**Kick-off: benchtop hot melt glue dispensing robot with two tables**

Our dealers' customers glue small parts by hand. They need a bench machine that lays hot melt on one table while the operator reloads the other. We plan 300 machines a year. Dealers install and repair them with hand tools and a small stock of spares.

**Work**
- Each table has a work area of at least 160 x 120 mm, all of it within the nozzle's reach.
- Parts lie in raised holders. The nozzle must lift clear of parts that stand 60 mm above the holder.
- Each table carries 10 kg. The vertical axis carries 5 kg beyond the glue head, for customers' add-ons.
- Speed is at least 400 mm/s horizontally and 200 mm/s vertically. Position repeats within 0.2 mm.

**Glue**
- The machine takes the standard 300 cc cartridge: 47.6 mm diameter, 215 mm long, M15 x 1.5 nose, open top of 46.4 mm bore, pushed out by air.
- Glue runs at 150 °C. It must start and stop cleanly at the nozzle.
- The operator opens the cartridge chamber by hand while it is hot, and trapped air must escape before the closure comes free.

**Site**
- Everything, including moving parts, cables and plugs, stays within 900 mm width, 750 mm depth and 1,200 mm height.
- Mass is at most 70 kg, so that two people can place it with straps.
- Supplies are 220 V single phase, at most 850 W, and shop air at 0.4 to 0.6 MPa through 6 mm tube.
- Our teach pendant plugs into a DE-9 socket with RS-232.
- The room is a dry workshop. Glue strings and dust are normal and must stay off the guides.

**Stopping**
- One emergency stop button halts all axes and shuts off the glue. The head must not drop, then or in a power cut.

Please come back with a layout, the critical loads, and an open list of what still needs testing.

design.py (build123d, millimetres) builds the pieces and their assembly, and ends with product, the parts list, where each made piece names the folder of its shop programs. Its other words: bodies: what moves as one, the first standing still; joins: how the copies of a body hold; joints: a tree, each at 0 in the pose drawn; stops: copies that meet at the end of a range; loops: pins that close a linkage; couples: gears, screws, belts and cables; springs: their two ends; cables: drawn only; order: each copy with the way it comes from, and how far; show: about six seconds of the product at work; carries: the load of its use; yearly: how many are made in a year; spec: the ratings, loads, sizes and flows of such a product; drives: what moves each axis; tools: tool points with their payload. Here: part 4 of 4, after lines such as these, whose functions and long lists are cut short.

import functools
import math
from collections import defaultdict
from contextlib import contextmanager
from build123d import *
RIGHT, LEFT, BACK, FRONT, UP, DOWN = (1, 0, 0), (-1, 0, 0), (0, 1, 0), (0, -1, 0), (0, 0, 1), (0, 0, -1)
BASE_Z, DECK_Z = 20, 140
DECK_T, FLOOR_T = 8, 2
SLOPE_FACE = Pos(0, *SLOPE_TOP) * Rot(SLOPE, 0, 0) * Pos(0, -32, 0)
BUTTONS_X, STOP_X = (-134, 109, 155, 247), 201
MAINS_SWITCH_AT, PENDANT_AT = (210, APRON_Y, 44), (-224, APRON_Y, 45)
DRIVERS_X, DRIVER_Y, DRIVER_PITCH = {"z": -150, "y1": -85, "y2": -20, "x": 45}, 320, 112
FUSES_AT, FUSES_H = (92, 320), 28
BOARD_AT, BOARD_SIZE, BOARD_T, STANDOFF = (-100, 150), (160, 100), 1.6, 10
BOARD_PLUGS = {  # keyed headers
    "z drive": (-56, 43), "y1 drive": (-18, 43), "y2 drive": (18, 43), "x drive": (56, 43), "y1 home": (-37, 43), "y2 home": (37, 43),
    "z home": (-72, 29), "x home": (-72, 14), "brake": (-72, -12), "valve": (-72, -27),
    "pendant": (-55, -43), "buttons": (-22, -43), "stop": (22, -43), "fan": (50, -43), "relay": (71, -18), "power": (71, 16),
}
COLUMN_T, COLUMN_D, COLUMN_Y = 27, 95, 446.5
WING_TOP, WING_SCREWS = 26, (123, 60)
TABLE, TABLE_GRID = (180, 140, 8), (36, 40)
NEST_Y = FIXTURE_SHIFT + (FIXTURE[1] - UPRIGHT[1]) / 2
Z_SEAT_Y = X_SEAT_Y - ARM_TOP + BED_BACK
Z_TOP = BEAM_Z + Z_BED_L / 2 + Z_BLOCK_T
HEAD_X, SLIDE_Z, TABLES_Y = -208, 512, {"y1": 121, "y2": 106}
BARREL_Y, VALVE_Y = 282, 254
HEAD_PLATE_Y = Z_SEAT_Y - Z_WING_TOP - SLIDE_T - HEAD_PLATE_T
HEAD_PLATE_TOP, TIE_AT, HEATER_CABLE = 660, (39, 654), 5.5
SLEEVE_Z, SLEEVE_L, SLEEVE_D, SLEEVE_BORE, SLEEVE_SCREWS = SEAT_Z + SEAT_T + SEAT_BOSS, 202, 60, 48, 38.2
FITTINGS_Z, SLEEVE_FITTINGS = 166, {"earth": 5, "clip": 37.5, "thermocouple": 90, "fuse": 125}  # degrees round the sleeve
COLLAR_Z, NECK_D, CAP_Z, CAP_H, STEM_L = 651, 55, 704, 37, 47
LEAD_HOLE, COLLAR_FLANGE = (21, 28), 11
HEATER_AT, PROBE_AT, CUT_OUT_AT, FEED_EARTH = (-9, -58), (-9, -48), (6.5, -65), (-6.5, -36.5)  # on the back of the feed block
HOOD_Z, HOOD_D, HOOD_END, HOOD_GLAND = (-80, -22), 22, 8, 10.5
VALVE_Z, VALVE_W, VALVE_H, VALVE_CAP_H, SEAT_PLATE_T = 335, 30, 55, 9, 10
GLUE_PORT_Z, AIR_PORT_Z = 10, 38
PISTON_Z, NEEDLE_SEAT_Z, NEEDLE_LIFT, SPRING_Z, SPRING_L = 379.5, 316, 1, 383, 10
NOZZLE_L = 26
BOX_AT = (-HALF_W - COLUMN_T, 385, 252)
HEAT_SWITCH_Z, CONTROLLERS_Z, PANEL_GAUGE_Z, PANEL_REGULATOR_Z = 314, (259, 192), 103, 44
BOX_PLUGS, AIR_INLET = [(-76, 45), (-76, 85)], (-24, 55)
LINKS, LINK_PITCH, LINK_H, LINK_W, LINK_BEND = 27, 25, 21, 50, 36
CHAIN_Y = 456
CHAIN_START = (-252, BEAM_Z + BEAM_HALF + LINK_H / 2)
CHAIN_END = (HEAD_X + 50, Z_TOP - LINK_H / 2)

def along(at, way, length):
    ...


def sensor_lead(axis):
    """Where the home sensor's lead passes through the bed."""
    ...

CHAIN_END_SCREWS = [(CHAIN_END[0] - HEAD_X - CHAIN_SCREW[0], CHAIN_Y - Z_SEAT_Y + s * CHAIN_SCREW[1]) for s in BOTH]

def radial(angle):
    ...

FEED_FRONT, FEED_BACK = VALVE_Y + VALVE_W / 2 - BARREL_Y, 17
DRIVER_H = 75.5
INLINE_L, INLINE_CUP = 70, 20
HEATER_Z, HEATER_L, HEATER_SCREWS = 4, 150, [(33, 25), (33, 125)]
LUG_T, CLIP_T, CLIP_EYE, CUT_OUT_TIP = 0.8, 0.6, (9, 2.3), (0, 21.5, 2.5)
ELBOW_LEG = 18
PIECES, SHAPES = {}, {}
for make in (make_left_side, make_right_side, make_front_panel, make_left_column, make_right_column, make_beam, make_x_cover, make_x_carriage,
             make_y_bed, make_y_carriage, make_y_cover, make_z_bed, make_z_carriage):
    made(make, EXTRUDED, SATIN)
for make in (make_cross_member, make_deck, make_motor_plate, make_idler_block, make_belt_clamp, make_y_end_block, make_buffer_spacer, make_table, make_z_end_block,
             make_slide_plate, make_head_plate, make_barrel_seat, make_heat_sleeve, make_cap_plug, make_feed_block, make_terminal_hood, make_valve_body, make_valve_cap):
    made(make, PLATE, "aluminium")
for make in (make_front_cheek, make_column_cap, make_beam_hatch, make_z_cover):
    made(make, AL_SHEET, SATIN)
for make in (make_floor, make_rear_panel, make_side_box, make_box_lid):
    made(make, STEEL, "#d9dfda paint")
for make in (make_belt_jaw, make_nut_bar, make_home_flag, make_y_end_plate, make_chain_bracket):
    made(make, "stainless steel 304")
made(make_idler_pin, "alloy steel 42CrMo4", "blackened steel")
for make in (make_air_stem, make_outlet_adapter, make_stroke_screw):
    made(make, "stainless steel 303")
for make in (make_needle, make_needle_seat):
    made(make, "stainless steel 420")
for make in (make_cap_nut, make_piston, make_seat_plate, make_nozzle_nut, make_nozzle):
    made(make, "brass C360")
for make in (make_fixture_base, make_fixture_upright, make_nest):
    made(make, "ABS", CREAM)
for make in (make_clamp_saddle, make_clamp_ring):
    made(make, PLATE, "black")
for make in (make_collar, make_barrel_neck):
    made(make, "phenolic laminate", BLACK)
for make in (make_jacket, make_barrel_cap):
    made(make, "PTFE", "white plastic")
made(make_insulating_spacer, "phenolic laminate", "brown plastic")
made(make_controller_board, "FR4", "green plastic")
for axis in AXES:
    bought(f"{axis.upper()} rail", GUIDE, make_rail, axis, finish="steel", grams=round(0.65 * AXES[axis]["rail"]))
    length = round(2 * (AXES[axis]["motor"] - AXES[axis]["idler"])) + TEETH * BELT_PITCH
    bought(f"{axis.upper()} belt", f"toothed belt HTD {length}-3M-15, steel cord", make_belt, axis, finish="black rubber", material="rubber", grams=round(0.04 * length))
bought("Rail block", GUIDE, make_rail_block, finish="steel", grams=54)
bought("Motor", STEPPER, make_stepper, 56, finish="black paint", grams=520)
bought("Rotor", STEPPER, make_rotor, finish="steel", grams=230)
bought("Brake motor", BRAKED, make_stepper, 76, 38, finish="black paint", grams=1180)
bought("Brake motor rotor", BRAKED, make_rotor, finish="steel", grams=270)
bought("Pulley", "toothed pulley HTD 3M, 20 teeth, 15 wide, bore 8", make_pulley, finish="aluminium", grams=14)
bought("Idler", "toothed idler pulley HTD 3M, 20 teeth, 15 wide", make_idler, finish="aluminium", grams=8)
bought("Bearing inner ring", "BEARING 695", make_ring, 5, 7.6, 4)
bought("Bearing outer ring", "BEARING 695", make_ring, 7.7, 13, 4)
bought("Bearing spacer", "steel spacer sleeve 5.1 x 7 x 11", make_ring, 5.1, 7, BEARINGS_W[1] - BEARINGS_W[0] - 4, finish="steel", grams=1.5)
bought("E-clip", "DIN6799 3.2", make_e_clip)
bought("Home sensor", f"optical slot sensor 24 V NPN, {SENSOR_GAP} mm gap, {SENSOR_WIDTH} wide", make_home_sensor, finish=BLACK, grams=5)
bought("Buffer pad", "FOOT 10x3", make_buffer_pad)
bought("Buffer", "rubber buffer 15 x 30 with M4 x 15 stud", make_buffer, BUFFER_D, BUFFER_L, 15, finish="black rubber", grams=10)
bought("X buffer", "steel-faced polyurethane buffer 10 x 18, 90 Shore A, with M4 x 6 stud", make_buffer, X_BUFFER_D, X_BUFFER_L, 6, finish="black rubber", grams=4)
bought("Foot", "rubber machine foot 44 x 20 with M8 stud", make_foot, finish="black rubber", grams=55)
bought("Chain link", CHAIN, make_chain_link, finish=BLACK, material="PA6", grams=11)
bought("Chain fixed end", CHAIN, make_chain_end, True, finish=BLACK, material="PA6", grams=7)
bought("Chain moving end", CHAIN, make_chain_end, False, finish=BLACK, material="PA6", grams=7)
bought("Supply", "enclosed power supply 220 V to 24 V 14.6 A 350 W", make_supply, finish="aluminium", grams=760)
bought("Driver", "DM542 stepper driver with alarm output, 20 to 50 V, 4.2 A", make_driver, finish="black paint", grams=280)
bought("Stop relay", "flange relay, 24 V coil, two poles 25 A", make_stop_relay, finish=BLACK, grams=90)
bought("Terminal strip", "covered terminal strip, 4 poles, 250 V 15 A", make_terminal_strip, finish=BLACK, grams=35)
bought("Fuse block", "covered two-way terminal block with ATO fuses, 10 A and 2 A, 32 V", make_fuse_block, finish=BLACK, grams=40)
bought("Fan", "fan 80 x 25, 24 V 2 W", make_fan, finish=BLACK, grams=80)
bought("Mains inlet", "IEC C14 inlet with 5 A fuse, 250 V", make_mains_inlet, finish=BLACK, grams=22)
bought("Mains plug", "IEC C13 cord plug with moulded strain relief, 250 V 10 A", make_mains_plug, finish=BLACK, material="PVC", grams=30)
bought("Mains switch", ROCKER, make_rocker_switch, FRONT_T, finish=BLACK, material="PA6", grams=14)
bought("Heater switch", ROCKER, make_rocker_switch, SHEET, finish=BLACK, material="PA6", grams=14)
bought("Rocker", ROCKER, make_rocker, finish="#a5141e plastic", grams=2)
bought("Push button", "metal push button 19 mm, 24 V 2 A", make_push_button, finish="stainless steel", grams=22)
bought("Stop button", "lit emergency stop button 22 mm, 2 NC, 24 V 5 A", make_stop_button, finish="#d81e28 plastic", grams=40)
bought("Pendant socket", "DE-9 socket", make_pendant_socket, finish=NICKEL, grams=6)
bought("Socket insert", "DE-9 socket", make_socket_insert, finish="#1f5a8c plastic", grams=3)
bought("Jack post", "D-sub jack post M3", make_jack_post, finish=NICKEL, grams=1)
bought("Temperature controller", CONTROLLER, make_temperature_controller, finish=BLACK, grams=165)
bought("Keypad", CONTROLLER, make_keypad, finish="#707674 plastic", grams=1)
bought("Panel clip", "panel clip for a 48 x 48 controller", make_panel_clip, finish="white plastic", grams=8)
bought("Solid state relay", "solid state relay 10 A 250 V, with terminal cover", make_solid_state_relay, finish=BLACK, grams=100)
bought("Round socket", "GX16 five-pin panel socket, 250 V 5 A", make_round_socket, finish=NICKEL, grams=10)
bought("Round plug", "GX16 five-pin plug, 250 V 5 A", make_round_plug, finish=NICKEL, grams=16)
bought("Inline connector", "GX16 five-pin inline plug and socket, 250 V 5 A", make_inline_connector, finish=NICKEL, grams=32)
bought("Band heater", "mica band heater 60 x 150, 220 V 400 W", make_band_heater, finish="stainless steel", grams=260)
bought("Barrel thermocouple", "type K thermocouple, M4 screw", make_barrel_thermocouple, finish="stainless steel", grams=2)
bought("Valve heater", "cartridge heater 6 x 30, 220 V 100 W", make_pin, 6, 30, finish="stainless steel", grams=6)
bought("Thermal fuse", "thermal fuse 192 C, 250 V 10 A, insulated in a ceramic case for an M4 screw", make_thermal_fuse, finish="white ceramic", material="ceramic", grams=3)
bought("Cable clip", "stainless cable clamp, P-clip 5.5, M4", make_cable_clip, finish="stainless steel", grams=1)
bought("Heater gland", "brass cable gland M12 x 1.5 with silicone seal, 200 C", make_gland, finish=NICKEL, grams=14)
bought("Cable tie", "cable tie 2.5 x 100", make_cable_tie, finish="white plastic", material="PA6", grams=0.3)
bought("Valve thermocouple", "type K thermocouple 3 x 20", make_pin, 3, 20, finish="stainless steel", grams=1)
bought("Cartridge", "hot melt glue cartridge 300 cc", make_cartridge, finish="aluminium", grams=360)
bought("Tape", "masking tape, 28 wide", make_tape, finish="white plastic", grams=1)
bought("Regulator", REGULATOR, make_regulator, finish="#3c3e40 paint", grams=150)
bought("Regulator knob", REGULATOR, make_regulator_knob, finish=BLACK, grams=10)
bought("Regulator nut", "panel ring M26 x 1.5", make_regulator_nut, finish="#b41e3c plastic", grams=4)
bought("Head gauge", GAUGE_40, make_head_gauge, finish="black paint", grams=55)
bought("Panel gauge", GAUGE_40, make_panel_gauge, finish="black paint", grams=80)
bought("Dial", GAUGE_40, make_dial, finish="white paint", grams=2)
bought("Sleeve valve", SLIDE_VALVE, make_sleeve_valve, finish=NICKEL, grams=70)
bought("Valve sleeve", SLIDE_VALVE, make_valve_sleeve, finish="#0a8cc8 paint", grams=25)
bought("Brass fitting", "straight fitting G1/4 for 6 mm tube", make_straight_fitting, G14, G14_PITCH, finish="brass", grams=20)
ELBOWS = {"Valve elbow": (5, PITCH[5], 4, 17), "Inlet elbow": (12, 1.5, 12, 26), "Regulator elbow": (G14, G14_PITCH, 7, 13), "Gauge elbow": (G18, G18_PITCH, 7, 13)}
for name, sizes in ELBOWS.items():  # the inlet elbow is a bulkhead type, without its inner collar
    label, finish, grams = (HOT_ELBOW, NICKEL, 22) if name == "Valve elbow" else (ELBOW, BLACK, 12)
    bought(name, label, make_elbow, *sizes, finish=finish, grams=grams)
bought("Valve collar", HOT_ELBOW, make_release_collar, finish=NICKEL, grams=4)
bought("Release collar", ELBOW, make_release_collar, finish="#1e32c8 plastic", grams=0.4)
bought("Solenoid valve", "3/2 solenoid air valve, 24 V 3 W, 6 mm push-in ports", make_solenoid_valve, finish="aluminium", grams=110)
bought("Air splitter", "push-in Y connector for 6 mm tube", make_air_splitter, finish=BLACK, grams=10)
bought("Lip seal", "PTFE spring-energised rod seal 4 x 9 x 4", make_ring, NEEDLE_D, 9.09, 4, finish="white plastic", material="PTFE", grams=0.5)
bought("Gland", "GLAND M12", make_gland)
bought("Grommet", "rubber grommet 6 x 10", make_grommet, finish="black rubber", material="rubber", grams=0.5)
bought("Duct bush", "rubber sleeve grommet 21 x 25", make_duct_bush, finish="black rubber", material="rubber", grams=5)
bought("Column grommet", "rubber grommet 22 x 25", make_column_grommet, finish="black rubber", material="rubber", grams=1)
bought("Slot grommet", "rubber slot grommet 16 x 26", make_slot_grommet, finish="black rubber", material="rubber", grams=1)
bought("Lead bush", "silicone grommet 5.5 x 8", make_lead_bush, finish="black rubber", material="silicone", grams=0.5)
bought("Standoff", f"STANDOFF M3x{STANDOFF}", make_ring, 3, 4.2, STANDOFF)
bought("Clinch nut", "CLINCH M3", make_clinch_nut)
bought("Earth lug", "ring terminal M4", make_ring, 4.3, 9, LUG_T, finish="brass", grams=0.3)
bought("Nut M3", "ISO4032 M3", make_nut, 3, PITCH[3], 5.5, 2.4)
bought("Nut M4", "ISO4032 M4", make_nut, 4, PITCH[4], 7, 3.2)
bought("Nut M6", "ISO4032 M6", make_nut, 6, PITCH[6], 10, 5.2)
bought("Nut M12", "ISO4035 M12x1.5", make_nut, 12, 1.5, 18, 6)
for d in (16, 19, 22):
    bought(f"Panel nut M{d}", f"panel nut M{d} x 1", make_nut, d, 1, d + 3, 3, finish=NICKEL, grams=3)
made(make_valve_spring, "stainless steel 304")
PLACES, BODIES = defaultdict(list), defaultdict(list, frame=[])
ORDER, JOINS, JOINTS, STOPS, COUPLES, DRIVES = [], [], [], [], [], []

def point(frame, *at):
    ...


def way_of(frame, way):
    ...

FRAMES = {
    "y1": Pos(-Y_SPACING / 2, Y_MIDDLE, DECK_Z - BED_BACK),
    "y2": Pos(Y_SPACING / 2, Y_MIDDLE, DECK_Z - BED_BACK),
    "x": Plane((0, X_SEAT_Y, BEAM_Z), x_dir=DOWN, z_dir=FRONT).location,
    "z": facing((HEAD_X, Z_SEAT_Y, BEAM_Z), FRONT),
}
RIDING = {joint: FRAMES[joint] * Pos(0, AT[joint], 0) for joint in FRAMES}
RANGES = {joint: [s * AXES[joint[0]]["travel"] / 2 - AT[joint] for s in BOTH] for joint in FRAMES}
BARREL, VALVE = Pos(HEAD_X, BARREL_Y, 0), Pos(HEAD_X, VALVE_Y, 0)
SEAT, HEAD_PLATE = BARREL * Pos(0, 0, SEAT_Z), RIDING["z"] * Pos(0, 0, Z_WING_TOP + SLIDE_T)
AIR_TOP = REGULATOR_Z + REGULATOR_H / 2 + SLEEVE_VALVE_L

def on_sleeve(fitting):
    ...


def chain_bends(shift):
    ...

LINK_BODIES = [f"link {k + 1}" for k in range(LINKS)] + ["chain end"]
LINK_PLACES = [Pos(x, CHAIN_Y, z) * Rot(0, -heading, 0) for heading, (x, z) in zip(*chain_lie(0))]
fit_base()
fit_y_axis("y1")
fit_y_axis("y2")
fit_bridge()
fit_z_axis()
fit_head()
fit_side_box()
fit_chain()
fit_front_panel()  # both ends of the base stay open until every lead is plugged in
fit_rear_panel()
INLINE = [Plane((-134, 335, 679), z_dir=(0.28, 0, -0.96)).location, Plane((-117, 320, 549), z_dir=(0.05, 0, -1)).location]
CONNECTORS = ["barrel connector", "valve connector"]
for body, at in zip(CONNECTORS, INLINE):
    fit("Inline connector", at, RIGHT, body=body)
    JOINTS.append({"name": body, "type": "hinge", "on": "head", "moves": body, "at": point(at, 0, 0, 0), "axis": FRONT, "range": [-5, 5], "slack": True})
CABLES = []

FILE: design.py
SHEATH, TUBE, EARTH = "black rubber", "#e4e6e6 plastic", "#7ab41e plastic"
HOT_SHEATH, HOT_EARTH = "black silicone", "#7ab41e silicone"


def run(radius, *route, body="frame"):
    """Stations along straight runs, with the corners rounded."""
    route = [Vector(p) for p in route]
    ways = [(b - a).normalized() for a, b in zip(route, route[1:])]
    stations = [(route[0], ways[0])]
    for corner, before, after in zip(route[1:], ways, ways[1:]):
        reach = radius * math.tan(math.radians(before.get_angle(after)) / 2)
        if (corner - before * reach - stations[-1][0]).dot(before) > 1:
            stations.append((corner - before * reach, before))
        stations.append((corner + after * reach, after))
    if (route[-1] - stations[-1][0]).dot(ways[-1]) < 1:
        stations.pop()
    return hang(body, *stations, (route[-1], ways[-1]))


def hang(body, *stations):
    """Stations of a free loop, each a point and a direction."""
    return [[body, [round(c, 1) for c in p], [round(c, 3) for c in Vector(way).normalized()]] for p, way in stations]


def cable(d, *stretches, finish=SHEATH):
    CABLES.append({"d": d, "finish": finish, "through": [station for stretch in stretches for station in stretch]})


def lead(d, *route, finish=SHEATH, body="frame"):
    cable(d, run(3.6 * d, *route, body=body), finish=finish)


def in_chain(y):
    return [s for body, at in zip(LINK_BODIES, LINK_PLACES[:LINKS]) for s in hang(body, (point(at, LINK_PITCH / 2, y - CHAIN_Y, 0), way_of(at, RIGHT)))]


def header(name, z):
    """From a header of the controller board up to the height z."""
    x, y = (a + b for a, b in zip(BOARD_AT, BOARD_PLUGS[name]))
    return (x, y, BASE_Z - FLOOR_T + STANDOFF + BOARD_T), (x, y, z)


def to_sensor(joint, behind):
    u, v = sensor_lead(joint[0])
    return [point(FRAMES[joint], *p) for p in ((u, v + 2, -behind), (u, v + 2, -3.5), (u, v - 9, -3.5))]


def wire_base():
    top, low, upper = BASE_Z + DRIVER_H, CHAIN_START[1], CHAIN_END[1]
    lead(6, (66, 492.5, 66), (66, 462, 66), (228, 462, 66), (228, 45, 66), (216, 10, 44), (216, -17, 44))  # inlet to mains switch
    lead(6, (204, -17, 44), (204, 10, 44), (195, 45, 66), (195, 400, 66), (195, 400, 37))  # mains switch to terminal strip
    lead(5, (172, 400, 37), (172, 400, 60), (172, 350, 60), (172, 350, 36))  # strip to supply
    lead(3, (54, 492.5, 62), (54, 450, 62), (84, 430, 50), (84, 430, 21.5), finish=EARTH)
    lead(3, (50, 492.5, 58), (50, 472, 58), (25, 472, 51), (25, 511.5, 51), finish=EARTH)
    lead(3, (90, 436, 21.5), (90, 436, 45), (252, 436, 45), (252, 436, 29.5), finish=EARTH)
    lead(3, (264, 436, 29.5), (264, 436, 45), (264, -15, 45), (264, -15, 24.5), finish=EARTH)
    lead(3, (96, 430, 21.5), (96, 430, 52), (162, 400, 52), (162, 400, 37), finish=EARTH)
    (x, y), fuses = FUSES_AT, BASE_Z + FUSES_H
    lead(6, (150, 350, 36), (150, 350, 74), (x, y + 16, 74), (x, y + 16, fuses))  # 24 V to the fuses
    lead(5, (x + 6, y - 16, fuses), (x + 6, y - 16, 88), (68, 140, 88), (68, 140, 67))  # 10 A to the stop relay
    lead(4, (x - 6, y - 16, fuses), (x - 6, y - 16, 66), (x - 6, 220, 66), *header("power", 66)[::-1])  # 2 A to the board
    lead(4, *header("relay", 84), (52, 132, 84), (52, 132, 67))
    for k, (joint, x) in enumerate(DRIVERS_X.items()):
        lead(4, *header(f"{joint} drive", 113), (x, 295, 113), (x, 295, top))
        lead(4, (50 + 7 * k, 166, 67), (50 + 7 * k, 166, 122), (x, 333, 122), (x, 333, top))
    for joint, side in (("y1", -1), ("y2", 1)):
        x = DRIVERS_X[joint]
        lead(5, (x, 356, top), (x, 356, 116), (x + 33, 380, 116), (x + 33, 380, 60), (x + 33, 474, 60), (x + 33, 474, 111), (side * 104, 474, 111))
        lead(3, *header(f"{joint} home", 100), *to_sensor(joint, 49))
    x, y = DRIVERS_X["x"], COLUMN_Y
    lead(5, (x, 356, top), (x, 356, 116), (245, 370, 116), (245, 370, 74), (245, y, 80), (319, y, 80), (319, y, 515), (212, y, 515), (212, 458, 552), (236, 458, 552))
    up_column = lambda y, z: [(-318, y, z), (-318, y, 506), (-288, y, 536)]
    to_chain = lambda y: [(-288, y, 550), (-288, y + 10.5, 582), (-288, y + 10.5, low), (-262, y + 10.5, low)]
    x = DRIVERS_X["z"]
    cable(5, run(18, (x, 356, top), (x, 356, 116), (-250, 360, 116), (-250, 360, 76), (-250, 441, 80), *up_column(441, 80), *to_chain(441)), in_chain(451.5),
          run(18, (-175, 451.5, upper), (-264, 451.5, upper), (-264, 416, 666), (-240, 416, 666), body="x carriage"))
    cable(3, run(11, *header("brake", 80), (-236, 160, 80), (-236, 445.5, 80), *up_column(445.5, 80), *to_chain(445.5)), in_chain(456),
          run(11, (-175, 456, upper), (-256, 456, upper), (-256, 456, 666), (-256, 490, 666), (-233, 490, 666), body="x carriage"))
    cable(3, run(11, *header("z home", 80), (-230, 200, 80), (-230, 449, 80), *up_column(449, 80), *to_chain(449)), in_chain(459.5),
          run(10.5, (-175, 459.5, upper), (-249, 459.5, upper), (-249, 459.5, 631), *to_sensor("z", 30), body="x carriage"))
    lead(3, *header("x home", 72), (-224, 230, 72), (-224, 452.5, 80), *up_column(452.5, 80), *to_sensor("x", 30))
    lead(4, *header("pendant", 60), (PENDANT_AT[0], 30, 50), (PENDANT_AT[0], 0, 45), (PENDANT_AT[0], -30, 45))
    for x, name, depth in [(x, "buttons", 30) for x in BUTTONS_X] + [(STOP_X, "stop", 38)]:
        lead(3, *header(name, 78), (x - 20, 50, 78), point(SLOPE_FACE, x, 0, -55), point(SLOPE_FACE, x, 0, -depth))
    lead(3, *header("fan", 56), (-5, 107, 56), (12, 250, 45), (12, 440, 45), (0, 470, 48), (0, 488, 48))


def wire_box():
    a, b = (BOX_AT[2] + z for z in CONTROLLERS_Z)
    lead(6, (180, 411, 30), (180, 446, 34), (-190, 446, 40), (-190, 450, 100), (-190, 562, 100), (-300, 556, 140), (-379, 513, 195), (-379, 513, 300), (-345.5, 500, 300))  # mains from the base
    lead(4, *header("valve", 55), (-212, 150, 55), (-212, 470, 55), (-220, 475, 100), (-220, 556, 100), (-290, 550, 152), (-349, 513, 205), (-349, 513, 275), (-358, 526, 320), (-358, 526, 402), (-340, 495, 402), (-340, 481, 402))
    # inside the box
    lead(4, (-345.5, 497, 326), (-396, 497, 326), (-398, 520, 420), (-398, 520, 556), (-382, 430, 556), (-382, 409, 562))  # strip to heater switch
    lead(3, (-345.5, 492, 294), (-362, 492, 294), (-362, 469, 272), (-330, 469, 272), finish=EARTH)
    lead(3, (-330, 481, 272), (-348, 481, 272), (-375, 502, 264), (-402, 481, 272), (-419, 481, 272), finish=EARTH)
    for k, z in enumerate((a, b)):
        x, y = (p + q for p, q in zip(BOX_AT, BOX_PLUGS[k]))
        lead(3, (-372 + 4 * k, 409, 566), (-372 + 4 * k, 486 + 8 * k, 566), (-372 + 4 * k, 486 + 8 * k, z + 14), (-372 + 4 * k, 470, z + 14))  # switch to controller
        lead(3, (-362, 470, z + 8), (-372, 503, z + 8), (-351.5, 503, z + 8))  # mains to relay
        lead(3, (-362, 470, z - 12), (-372, 503, z - 12), (-351.5, 503, z - 12))  # relay drive
        lead(3, (-351.5, 512, z), (-412, 512 - 6 * k, z), (-412, 512 - 6 * k, 548), (x - 3, y, 548), (x - 3, y, 590))  # heater
        lead(3, (-330, 472 + 6 * k, 277), (-415, 472 + 6 * k, 277), (-415, 472 + 6 * k, 500), (x, y + 3, 575), (x, y + 3, 590), finish=EARTH)  # stud to the socket's earth pin
        lead(2, (-390, 470, z - 10), (-390, 480 + 4 * k, z - 10), (-390, 480 + 4 * k, 572), (x + 3, y, 572), (x + 3, y, 590))  # thermocouple


def round_sleeve(*spots, finish=HOT_SHEATH):
    """A core that lies round the heat sleeve; each spot is an angle and a height above the fittings."""
    points = [Vector(along((HEAD_X, BARREL_Y, SLEEVE_Z + FITTINGS_Z + z), radial(angle), SLEEVE_D / 2 + 2)) for angle, z in spots]
    cable(1.5, hang("head", *[(p, b - a) for a, p, b in zip(points[:1] + points, points, points[1:] + points[-1:])]), finish=finish)


def wire_head():
    low, upper = CHAIN_START[1], CHAIN_END[1] + 2
    inline = lambda k, way, *heights: hang(CONNECTORS[k], *[(point(INLINE[k], 0, 0, z), way_of(INLINE[k], way)) for z in heights])
    barrel, clip = (HEAD_X + LEAD_HOLE[0], BARREL_Y + LEAD_HOLE[1]), lambda z: point(on_sleeve("clip"), CLIP_EYE[0], z, CLIP_EYE[1])
    hood = lambda x, z, off: point(SEAT, x, FEED_BACK + off, z)
    tied = lambda k: hang("head", *[((HEAD_X + TIE_AT[0] + 10 - HEATER_CABLE * k, HEAD_PLATE_Y - HEATER_CABLE / 2, TIE_AT[1] + z), DOWN) for z in (6, -2)])
    last = [tied(0) + hang("head", ((-143, 330, 612), (0.5, 0, -1)), ((-122, 335, 593), RIGHT)) + inline(0, DOWN, INLINE_L, INLINE_L - INLINE_CUP), tied(1) + inline(1, UP, 0, INLINE_CUP)]
    cable(HEATER_CABLE, inline(0, DOWN, INLINE_CUP, 0),  # barrel heater
          hang("head", ((-163, 324, 710), (-1, -0.5, 0)), ((*barrel, 682), DOWN), ((*barrel, COLLAR_Z - 6), DOWN), (clip(4), DOWN), (clip(HEATER_Z + HEATER_L - FITTINGS_Z), DOWN)), finish=HOT_SHEATH)
    fork = HOOD_Z[0] + HOOD_END + 6  # the sheath ends well past the gland
    cable(HEATER_CABLE, inline(1, UP, INLINE_L - INLINE_CUP, INLINE_L),  # valve heater; its loop stays 24 above the nozzle's tip
          hang("head", ((-124, 285, 392), (-0.25, -0.5, -1)), ((-150, 256, 341), (-1, -0.35, -1)), ((-184, 264, 318), (-0.8, 1, -0.15)), ((-200, 294, 320), (-0.5, 1, 0.2)),
               (hood(0, HOOD_Z[0] - 22, HOOD_GLAND), UP), (hood(0, fork, HOOD_GLAND), UP)), finish=HOT_SHEATH)
    for k, lane in enumerate((439.5, 445.5)):
        x, y = (p + q for p, q in zip(BOX_AT, BOX_PLUGS[k]))
        cable(HEATER_CABLE, hang("frame", ((x, y, 638), UP), ((x + 28, y, 674 - 5 * k), RIGHT), ((-310, (y + lane) / 2, 646 - 4 * k), (1, 0, -0.55)), ((-254, lane, low + 1), (1, 0, -0.15))), in_chain(lane),
              run(19, (-175, lane, upper), (-197 - 7 * k, lane, upper), (-197 - 7 * k, 400 - 7 * k, upper), (-175, 400 - 7 * k, upper), body="x carriage"),
              hang("head", ((-132 - 6 * k, 368, upper), FRONT)), last[k], finish=HOT_SHEATH)  # a free bow takes up the Z stroke
    # the cores under hood and jacket; the live one passes the thermal fuse
    core = functools.partial(lead, 1.5, finish=HOT_SHEATH, body="head")
    (hx, hz), (fx, fz) = HEATER_AT, (CUT_OUT_AT[0], CUT_OUT_AT[1] + CUT_OUT_TIP[1])
    core(hood(1.5, fork, 11), hood(fx + 1, fz + 9, 17), hood(fx + 1, fz + 9, 2.5), hood(fx + 1, fz, 2.5))
    core(hood(fx - 1, fz, 2.5), hood(fx - 1, fz + 6, 2.5), hood(-2, fz + 6, 17), hood(hx + 1, hz, 17), hood(hx + 1, hz, 4))
    core(hood(-1.5, fork, 10), hood(hx - 1, hz, 13), hood(hx - 1, hz, 4))
    core(hood(-1, fork, 12), hood(*PROBE_AT, 14), hood(*PROBE_AT, 2))
    core(hood(0, fork, 9), hood(FEED_EARTH[0] + 5, FEED_EARTH[1], 9), hood(FEED_EARTH[0] + 5, FEED_EARTH[1], LUG_T), finish=HOT_EARTH)
    start, tip = SLEEVE_FITTINGS["clip"] + 16, CUT_OUT_TIP[1]
    round_sleeve((start, -9), (30, -9), (SLEEVE_FITTINGS["earth"] + 4, -5), finish=HOT_EARTH)
    round_sleeve((start, -8), (68, -6), (SLEEVE_FITTINGS["thermocouple"] - 7, 0))
    round_sleeve((start, -11), (70, 5), (88, tip - 5), (104, tip - 1), (SLEEVE_FITTINGS["fuse"] - 4.5, tip - 1))
    round_sleeve((SLEEVE_FITTINGS["fuse"] + 4.5, tip - 1), (145, tip - 8), (152, 0), (152, HEATER_Z + HEATER_L - FITTINGS_Z))


def pipe_air():
    """Tubes of 6 mm; the one to the hot valve is PTFE."""
    tube = functools.partial(lead, 6, finish=TUBE)
    upper, elbow = CHAIN_END[1] + 1, HEAD_X - VALVE_W / 2 - ELBOWS["Valve elbow"][3]
    cable(6, hang("frame", ((-351, 420, 628), FRONT), ((-349, 368, 580), DOWN), ((-350, 366, 350), DOWN), ((-338, 400, 170), (0.1, 0.5, -1)), ((-341, 540, 3), BACK), ((-341, 580, 3), BACK)), finish=TUBE)  # shop air
    # inside the box
    tube((-351, 440, 590), (-351, 440, 570), (-335, 408.5, 535), (-335, 408.5, 412))
    tube((-335, 415, 376), (-335, 415, 341), (-341.5, 460, 341), (-341.5, 460, 296), (-341.5, 425, 296))
    tube((-375.5, 415, 264), (-375.5, 450, 264), (-375.5, 450, 355), (-375.5, 421, 355))
    tube((-409.5, 425, 296), (-409.5, 516, 296), (-409.5, 516, 364), (-337.5, 516, 364), (-337.5, 491.5, 364))
    cable(6, run(21, (-337.5, 448.5, 364), (-337.5, 427, 364), (-365, 427, 402), (-408, 484, 402), (-408, 484, 500), (-377, 506, 540), (-377, 506, 577), (-377, 566, 577), (-365, 566, 626), (-330, 465, 614), (-270, 465, 611)), in_chain(465),
          hang("x carriage", ((-175, 465, upper), LEFT), ((-255, 465, upper), LEFT), ((-304, 385, 648), (0, -1, -0.6))),
          hang("head", ((-258, 280, 500), (0.3, -0.5, -1)), ((elbow - 4, VALVE_Y - 1, 445), (0.1, 0, -1)), ((elbow, VALVE_Y, VALVE_Z + AIR_PORT_Z + ELBOW_LEG), DOWN)), finish=TUBE)
    cable(6, run(21, (-335, 421.5, 412), (-335, 421.5, 500), (-338, 470, 562), (-352, 505, 577), (-352, 562, 577), (-345, 562, 622), (-320, 471.5, 613), (-270, 471.5, 611)), in_chain(471.5),
          hang("x carriage", ((-175, 471.5, upper), LEFT), ((-222, 471.5, upper), LEFT), ((-246, 448, 712), (0, -1, 0.5)), ((-190, 405, 735), (1, -0.4, 0.8))),
          hang("head", ((-130, 340, 842), (0, -0.4, 1)), ((-180, 298, 945), (-1, -0.5, 0)), ((HEAD_X, BARREL_Y, AIR_TOP + 22), DOWN), ((HEAD_X, BARREL_Y, AIR_TOP + 12), DOWN)), finish=TUBE)


wire_base()
wire_box()
wire_head()
pipe_air()
cable(7, hang("frame", ((60, 554.5, 74), BACK), ((58, 584, 115), (0.1, 0, 1)), ((107, 582, 155), RIGHT), ((165, 580, 60), DOWN), ((215, 584, 3.5), RIGHT)))  # mains cord


# ---------------------------------------------------------------- a work cycle

SHOW, _now = [], {"x": 0}


def move(seconds, **targets):
    """The chain rolls link by link while X runs."""
    if "x" not in targets:
        return SHOW.append({"move": targets, "seconds": seconds})
    start, _now["x"] = _now["x"], targets["x"]
    count = math.ceil(abs(targets["x"] - start) / LINK_PITCH)
    for k in range(1, count + 1):
        x = round(start + (targets["x"] - start) * k / count, 2)
        bends = {name: round(b - a, 3) for name, a, b in zip(LINK_BODIES, chain_bends(0), chain_bends(x))}
        SHOW.append({"move": {"x": x, **bends}, "seconds": round(seconds / count, 3), "steady": True})


def glue_pocket(joint, x, **meanwhile):
    """Lays a bead round one pocket of a nest."""
    x, y = x - HEAD_X, VALVE_Y - TABLES_Y[joint] - NEST_Y
    move(0.5, **{joint: y - 15}, **meanwhile)
    move(abs(x - 18 - _now["x"]) / 400, x=x - 18)
    move(0.4, z=7)
    move(0.1, needle=NEEDLE_LIFT)
    move(0.3, x=x + 18)
    move(0.25, **{joint: y + 15})
    move(0.3, x=x - 18)
    move(0.25, **{joint: y - 15})
    move(0.1, needle=0)
    move(0.4, z=80)


move(0.4, z=80)
move(0.7, y1=270, y2=285)
glue_pocket("y1", -148)
glue_pocket("y2", 148, y1=0)
move(0.25, x=RANGES["x"][1])
move(1, x=RANGES["x"][0])
move(0.15, x=0)
move(0.3, y2=0)
move(0.4, z=0)


def copies(name):
    return [SHAPES[name]().moved(at) for at in PLACES[name]]


if __name__ == "__main__":
    assembly = Compound(children=[
        *copies("Left side"),  # Left side
        *copies("Right side"),  # Right side
        *copies("Front panel"),  # Front panel
        *copies("Left column"),  # Left column
        *copies("Right column"),  # Right column
        *copies("Beam"),  # Beam
        *copies("X cover"),  # X cover
        *copies("X carriage"),  # X carriage
        *copies("Y bed"),  # Y bed
        *copies("Y carriage"),  # Y carriage
        *copies("Y cover"),  # Y cover
        *copies("Z bed"),  # Z bed
        *copies("Z carriage"),  # Z carriage
        *copies("Cross member"),  # Cross member
        *copies("Deck"),  # Deck
        *copies("Motor plate"),  # Motor plate
        *copies("Idler block"),  # Idler block
        *copies("Belt clamp"),  # Belt clamp
        *copies("Y end block"),  # Y end block
        *copies("Buffer spacer"),  # Buffer spacer
        *copies("Table"),  # Table
        *copies("Z end block"),  # Z end block
        *copies("Slide plate"),  # Slide plate
        *copies("Head plate"),  # Head plate
        *copies("Barrel seat"),  # Barrel seat
        *copies("Heat sleeve"),  # Heat sleeve
        *copies("Cap plug"),  # Cap plug
        *copies("Feed block"),  # Feed block
        *copies("Terminal hood"),  # Terminal hood
        *copies("Valve body"),  # Valve body
        *copies("Valve cap"),  # Valve cap
        *copies("Front cheek"),  # Front cheek
        *copies("Column cap"),  # Column cap
        *copies("Beam hatch"),  # Beam hatch
        *copies("Z cover"),  # Z cover
        *copies("Floor"),  # Floor
        *copies("Rear panel"),  # Rear panel
        *copies("Side box"),  # Side box
        *copies("Box lid"),  # Box lid
        *copies("Belt jaw"),  # Belt jaw
        *copies("Nut bar"),  # Nut bar
        *copies("Home flag"),  # Home flag
        *copies("Y end plate"),  # Y end plate
        *copies("Chain bracket"),  # Chain bracket
        *copies("Idler pin"),  # Idler pin
        *copies("Air stem"),  # Air stem
        *copies("Outlet adapter"),  # Outlet adapter
        *copies("Stroke screw"),  # Stroke screw
        *copies("Needle"),  # Needle
        *copies("Needle seat"),  # Needle seat
        *copies("Cap nut"),  # Cap nut
        *copies("Piston"),  # Piston
        *copies("Seat plate"),  # Seat plate
        *copies("Nozzle nut"),  # Nozzle nut
        *copies("Nozzle"),  # Nozzle
        *copies("Fixture base"),  # Fixture base
        *copies("Fixture upright"),  # Fixture upright
        *copies("Nest"),  # Nest
        *copies("Clamp saddle"),  # Clamp saddle
        *copies("Clamp ring"),  # Clamp ring
        *copies("Collar"),  # Collar
        *copies("Barrel neck"),  # Barrel neck
        *copies("Jacket"),  # Jacket
        *copies("Barrel cap"),  # Barrel cap
        *copies("Insulating spacer"),  # Insulating spacer
        *copies("Controller board"),  # Controller board
        *copies("Y rail"),  # Y rail
        *copies("Y belt"),  # Y belt
        *copies("X rail"),  # X rail
        *copies("X belt"),  # X belt
        *copies("Z rail"),  # Z rail
        *copies("Z belt"),  # Z belt
        *copies("Rail block"),  # Rail block
        *copies("Motor"),  # Motor
        *copies("Rotor"),  # Rotor
        *copies("Brake motor"),  # Brake motor
        *copies("Brake motor rotor"),  # Brake motor rotor
        *copies("Pulley"),  # Pulley
        *copies("Idler"),  # Idler
        *copies("Bearing inner ring"),  # Bearing inner ring
        *copies("Bearing outer ring"),  # Bearing outer ring
        *copies("Bearing spacer"),  # Bearing spacer
        *copies("E-clip"),  # E-clip
        *copies("Home sensor"),  # Home sensor
        *copies("Buffer pad"),  # Buffer pad
        *copies("Buffer"),  # Buffer
        *copies("X buffer"),  # X buffer
        *copies("Foot"),  # Foot
        *copies("Chain link"),  # Chain link
        *copies("Chain fixed end"),  # Chain fixed end
        *copies("Chain moving end"),  # Chain moving end
        *copies("Supply"),  # Supply
        *copies("Driver"),  # Driver
        *copies("Stop relay"),  # Stop relay
        *copies("Terminal strip"),  # Terminal strip
        *copies("Fuse block"),  # Fuse block
        *copies("Fan"),  # Fan
        *copies("Mains inlet"),  # Mains inlet
        *copies("Mains plug"),  # Mains plug
        *copies("Mains switch"),  # Mains switch
        *copies("Heater switch"),  # Heater switch
        *copies("Rocker"),  # Rocker
        *copies("Push button"),  # Push button
        *copies("Stop button"),  # Stop button
        *copies("Pendant socket"),  # Pendant socket
        *copies("Socket insert"),  # Socket insert
        *copies("Jack post"),  # Jack post
        *copies("Temperature controller"),  # Temperature controller
        *copies("Keypad"),  # Keypad
        *copies("Panel clip"),  # Panel clip
        *copies("Solid state relay"),  # Solid state relay
        *copies("Round socket"),  # Round socket
        *copies("Round plug"),  # Round plug
        *copies("Inline connector"),  # Inline connector
        *copies("Band heater"),  # Band heater
        *copies("Barrel thermocouple"),  # Barrel thermocouple
        *copies("Valve heater"),  # Valve heater
        *copies("Thermal fuse"),  # Thermal fuse
        *copies("Cable clip"),  # Cable clip
        *copies("Heater gland"),  # Heater gland
        *copies("Cable tie"),  # Cable tie
        *copies("Valve thermocouple"),  # Valve thermocouple
        *copies("Cartridge"),  # Cartridge
        *copies("Tape"),  # Tape
        *copies("Regulator"),  # Regulator
        *copies("Regulator knob"),  # Regulator knob
        *copies("Regulator nut"),  # Regulator nut
        *copies("Head gauge"),  # Head gauge
        *copies("Panel gauge"),  # Panel gauge
        *copies("Dial"),  # Dial
        *copies("Sleeve valve"),  # Sleeve valve
        *copies("Valve sleeve"),  # Valve sleeve
        *copies("Brass fitting"),  # Brass fitting
        *copies("Valve elbow"),  # Valve elbow
        *copies("Inlet elbow"),  # Inlet elbow
        *copies("Regulator elbow"),  # Regulator elbow
        *copies("Gauge elbow"),  # Gauge elbow
        *copies("Release collar"),  # Release collar
        *copies("Valve collar"),  # Valve collar
        *copies("Solenoid valve"),  # Solenoid valve
        *copies("Air splitter"),  # Air splitter
        *copies("Lip seal"),  # Lip seal
        *copies("Gland"),  # Gland
        *copies("Grommet"),  # Grommet
        *copies("Duct bush"),  # Duct bush
        *copies("Column grommet"),  # Column grommet
        *copies("Slot grommet"),  # Slot grommet
        *copies("Lead bush"),  # Lead bush
        *copies("Standoff"),  # Standoff
        *copies("Clinch nut"),  # Clinch nut
        *copies("Earth lug"),  # Earth lug
        *copies("Nut M3"),  # Nut M3
        *copies("Nut M4"),  # Nut M4
        *copies("Nut M6"),  # Nut M6
        *copies("Nut M12"),  # Nut M12
        *copies("Panel nut M16"),  # Panel nut M16
        *copies("Panel nut M19"),  # Panel nut M19
        *copies("Panel nut M22"),  # Panel nut M22
        *copies("Valve spring"),  # Valve spring
        *copies("Dowel 4x20"),  # Dowel 4x20
        *copies("Cap screw M6x16"),  # Cap screw M6x16
        *copies("Stud M4x10"),  # Stud M4x10
        *copies("Button screw M4x6"),  # Button screw M4x6
        *copies("Button screw M3x6"),  # Button screw M3x6
        *copies("Button screw M4x8"),  # Button screw M4x8
        *copies("Countersunk screw M4x16"),  # Countersunk screw M4x16
        *copies("Set screw M4x5"),  # Set screw M4x5
        *copies("Cap screw M4x12"),  # Cap screw M4x12
        *copies("Cap screw M4x16"),  # Cap screw M4x16
        *copies("Hexagon screw M3x16"),  # Hexagon screw M3x16
        *copies("Cap screw M3x10"),  # Cap screw M3x10
        *copies("Button screw M3x8"),  # Button screw M3x8
        *copies("Cap screw M4x20"),  # Cap screw M4x20
        *copies("Button screw M5x20"),  # Button screw M5x20
        *copies("Dowel 4x12"),  # Dowel 4x12
        *copies("Countersunk screw M3x10"),  # Countersunk screw M3x10
        *copies("Cap screw M5x12"),  # Cap screw M5x12
        *copies("Cap screw M3x25"),  # Cap screw M3x25
        *copies("Dowel 6x10"),  # Dowel 6x10
        *copies("Button screw M6x40"),  # Button screw M6x40
        *copies("Cap screw M5x16"),  # Cap screw M5x16
        *copies("Button screw M4x10"),  # Button screw M4x10
        *copies("Button screw M4x16"),  # Button screw M4x16
        *copies("Cap screw M3x16"),  # Cap screw M3x16
        *copies("Cap screw M5x25"),  # Cap screw M5x25
        *copies("Cap screw M4x10"),  # Cap screw M4x10
        *copies("Dowel 3x10"),  # Dowel 3x10
        *copies("Set screw M3x4"),  # Set screw M3x4
        *copies("Cap screw M3x30"),  # Cap screw M3x30
        *copies("O-ring 7.5x1.5"),  # O-ring 7.5x1.5
        *copies("O-ring 9x2"),  # O-ring 9x2
        *copies("Button screw M3x12"),  # Button screw M3x12
        *copies("Set screw M4x10"),  # Set screw M4x10
        *copies("O-ring 11.5x1.5"),  # O-ring 11.5x1.5
        *copies("O-ring 17.3x1.5"),  # O-ring 17.3x1.5
        *copies("O-ring 6.2x1"),  # O-ring 6.2x1
        *copies("O-ring 5x1.5"),  # O-ring 5x1.5
        *copies("Cap screw M4x35"),  # Cap screw M4x35
        *copies("Countersunk screw M5x14"),  # Countersunk screw M5x14
        *copies("Countersunk screw M5x25"),  # Countersunk screw M5x25
        *copies("O-ring 42x2.5"),  # O-ring 42x2.5
        *copies("Cap screw M4x45"),  # Cap screw M4x45
        *copies("Stud M4x25"),  # Stud M4x25
        *copies("Stud M4x20"),  # Stud M4x20
        *copies("Button screw M5x12"),  # Button screw M5x12
        *copies("Countersunk screw M3x6"),  # Countersunk screw M3x6
        *copies("Countersunk screw M3x8"),  # Countersunk screw M3x8
    ])

    for name, entry in PIECES.items():
        if "folder" in entry or "grams" in entry:
            entry.update({"threads": threads} if (threads := SHAPES[name]().threads) else {})

product = {
    "name": "Benchtop twin-table hot melt dispensing robot",
    "yearly": 300,
    "pieces": PIECES,
    "bodies": BODIES,
    "joins": JOINS,
    "joints": JOINTS,
    "stops": STOPS,
    "couples": COUPLES,
    "loops": [{"between": [LINK_BODIES[-1], "x carriage"], "at": [HEAD_X + x, Z_SEAT_Y + y, Z_TOP - 1], "axis": UP} for x, y in CHAIN_END_SCREWS],
    "drives": DRIVES,
    "springs": [{"copy": "Valve spring-1", "from": ["head", point(VALVE, 0, 0, SPRING_Z + SPRING_L)], "to": ["needle", point(VALVE, 0, 0, SPRING_Z)]}],
    "tools": [
        {"on": "Nozzle-1", "at": point(VALVE, 0, 0, NEEDLE_SEAT_Z - NOZZLE_L), "payload_kg": 5},
        *[{"on": f"Table-{k}", "at": point(RIDING[f"y{k}"], 0, 0, WING_TOP + TABLE[2]), "payload_kg": 10} for k in (1, 2)],
    ],
    "carries": [{"on": ["Table-1"], "newtons": 100}, {"on": ["Table-2"], "newtons": 100}, {"on": ["Slide plate-1"], "newtons": 50}],

    # Rails
    #   220 V AC, 4 A: C13 cord, fused C14 inlet, mains switch, terminal strip. It feeds the supply and, through a gland at each end, the side box.
    #     Floor, frame, front and rear panel, side box, lid, heat sleeve and feed block each have an earth lug on bare metal.
    #     Earth runs from the box's stud to each GX16 socket, and by a core of each heater cable to the connectors' shells and the head's two lugs.
    #   24 V DC, 14.6 A: the 350 W supply, in 2.5 mm2 to the fuse block. Up to 8 A go through its 10 A fuse and the stop relay (25 A) to the drivers, in 1 mm2;
    #     0.6 A through its 2 A fuse to the controller board, in 0.33 mm2.
    #   5 V, 1 A and 3.3 V, 0.3 A: converter and regulator on the board, for line drivers, pendant and processor.
    # Loads and inputs. Headers "stop", "relay", "brake" and "pendant" are JST XA, "valve" is PH and the others XH: like plugs have like pins.
    #   Y1, Y2, X motors, 3 A a phase: a DM542 each (4.2 A peak), 4 x 0.5 mm2; Y under the deck, X up the right column. They run open loop, with no encoder.
    #   Z motor, 3 A a phase: a DM542, 4 x 0.5 mm2, up the left column and through the chain. Each driver takes step and direction from its "drive" header.
    #   Z brake, 24 V 4 W, on when dead: header "brake", up the left column and through the chain.
    #     A 15 V clamp sets it in about 25 ms. It is released only while the drivers' rail (read at header "relay") is over 22 V and the Z driver gives no alarm.
    #   Four home sensors, 24 V NPN: the "home" headers; Y under the deck, X up the left column, Z on through the chain.
    #   Four buttons: header "buttons". Pendant socket: header "pendant", RS-232 and 5 V. Fan, 24 V 2 W: header "fan".
    #   Glue valve solenoid, 24 V 3 W: header "valve", through the rear gland to the side box.
    #   Stop button and its lamp: header "stop". One contact breaks the 24 V of brake, solenoid and relay coil; a capacitor keeps the relay in for 0.15 s,
    #     so Z is held before the drives go dead. The other contact cuts the step pulses. A rail that stays up (a welded relay) bars the restart.
    #   Barrel heater 400 W and valve heater 100 W: heater switch, then a temperature controller, a 10 A solid state relay and a thermal fuse each.
    #     Each five-core silicone cable (heater, earth, type K pair) runs from its GX16 plug through the chain and an inline connector.
    "cables": CABLES,
    "order": ORDER,
    "show": SHOW,
    "spec": {
        "grams": 60000,
        "volts": 220,
        "watts": 850,
        "hot": {"Band heater-1": 150, "Valve heater-1": 150},
        "mates": [["Motor plate-1", "NEMA 23"], ["Air stem-1", "G1/4"]],
        "flows": [{"of": "hot melt glue", "bar": 6, "in": point(BARREL, 0, 0, SLEEVE_Z), "out": point(VALVE, 0, 0, NEEDLE_SEAT_Z - 10), "open": {"needle": NEEDLE_LIFT}, "shut": {"needle": 0}}],
    },
}
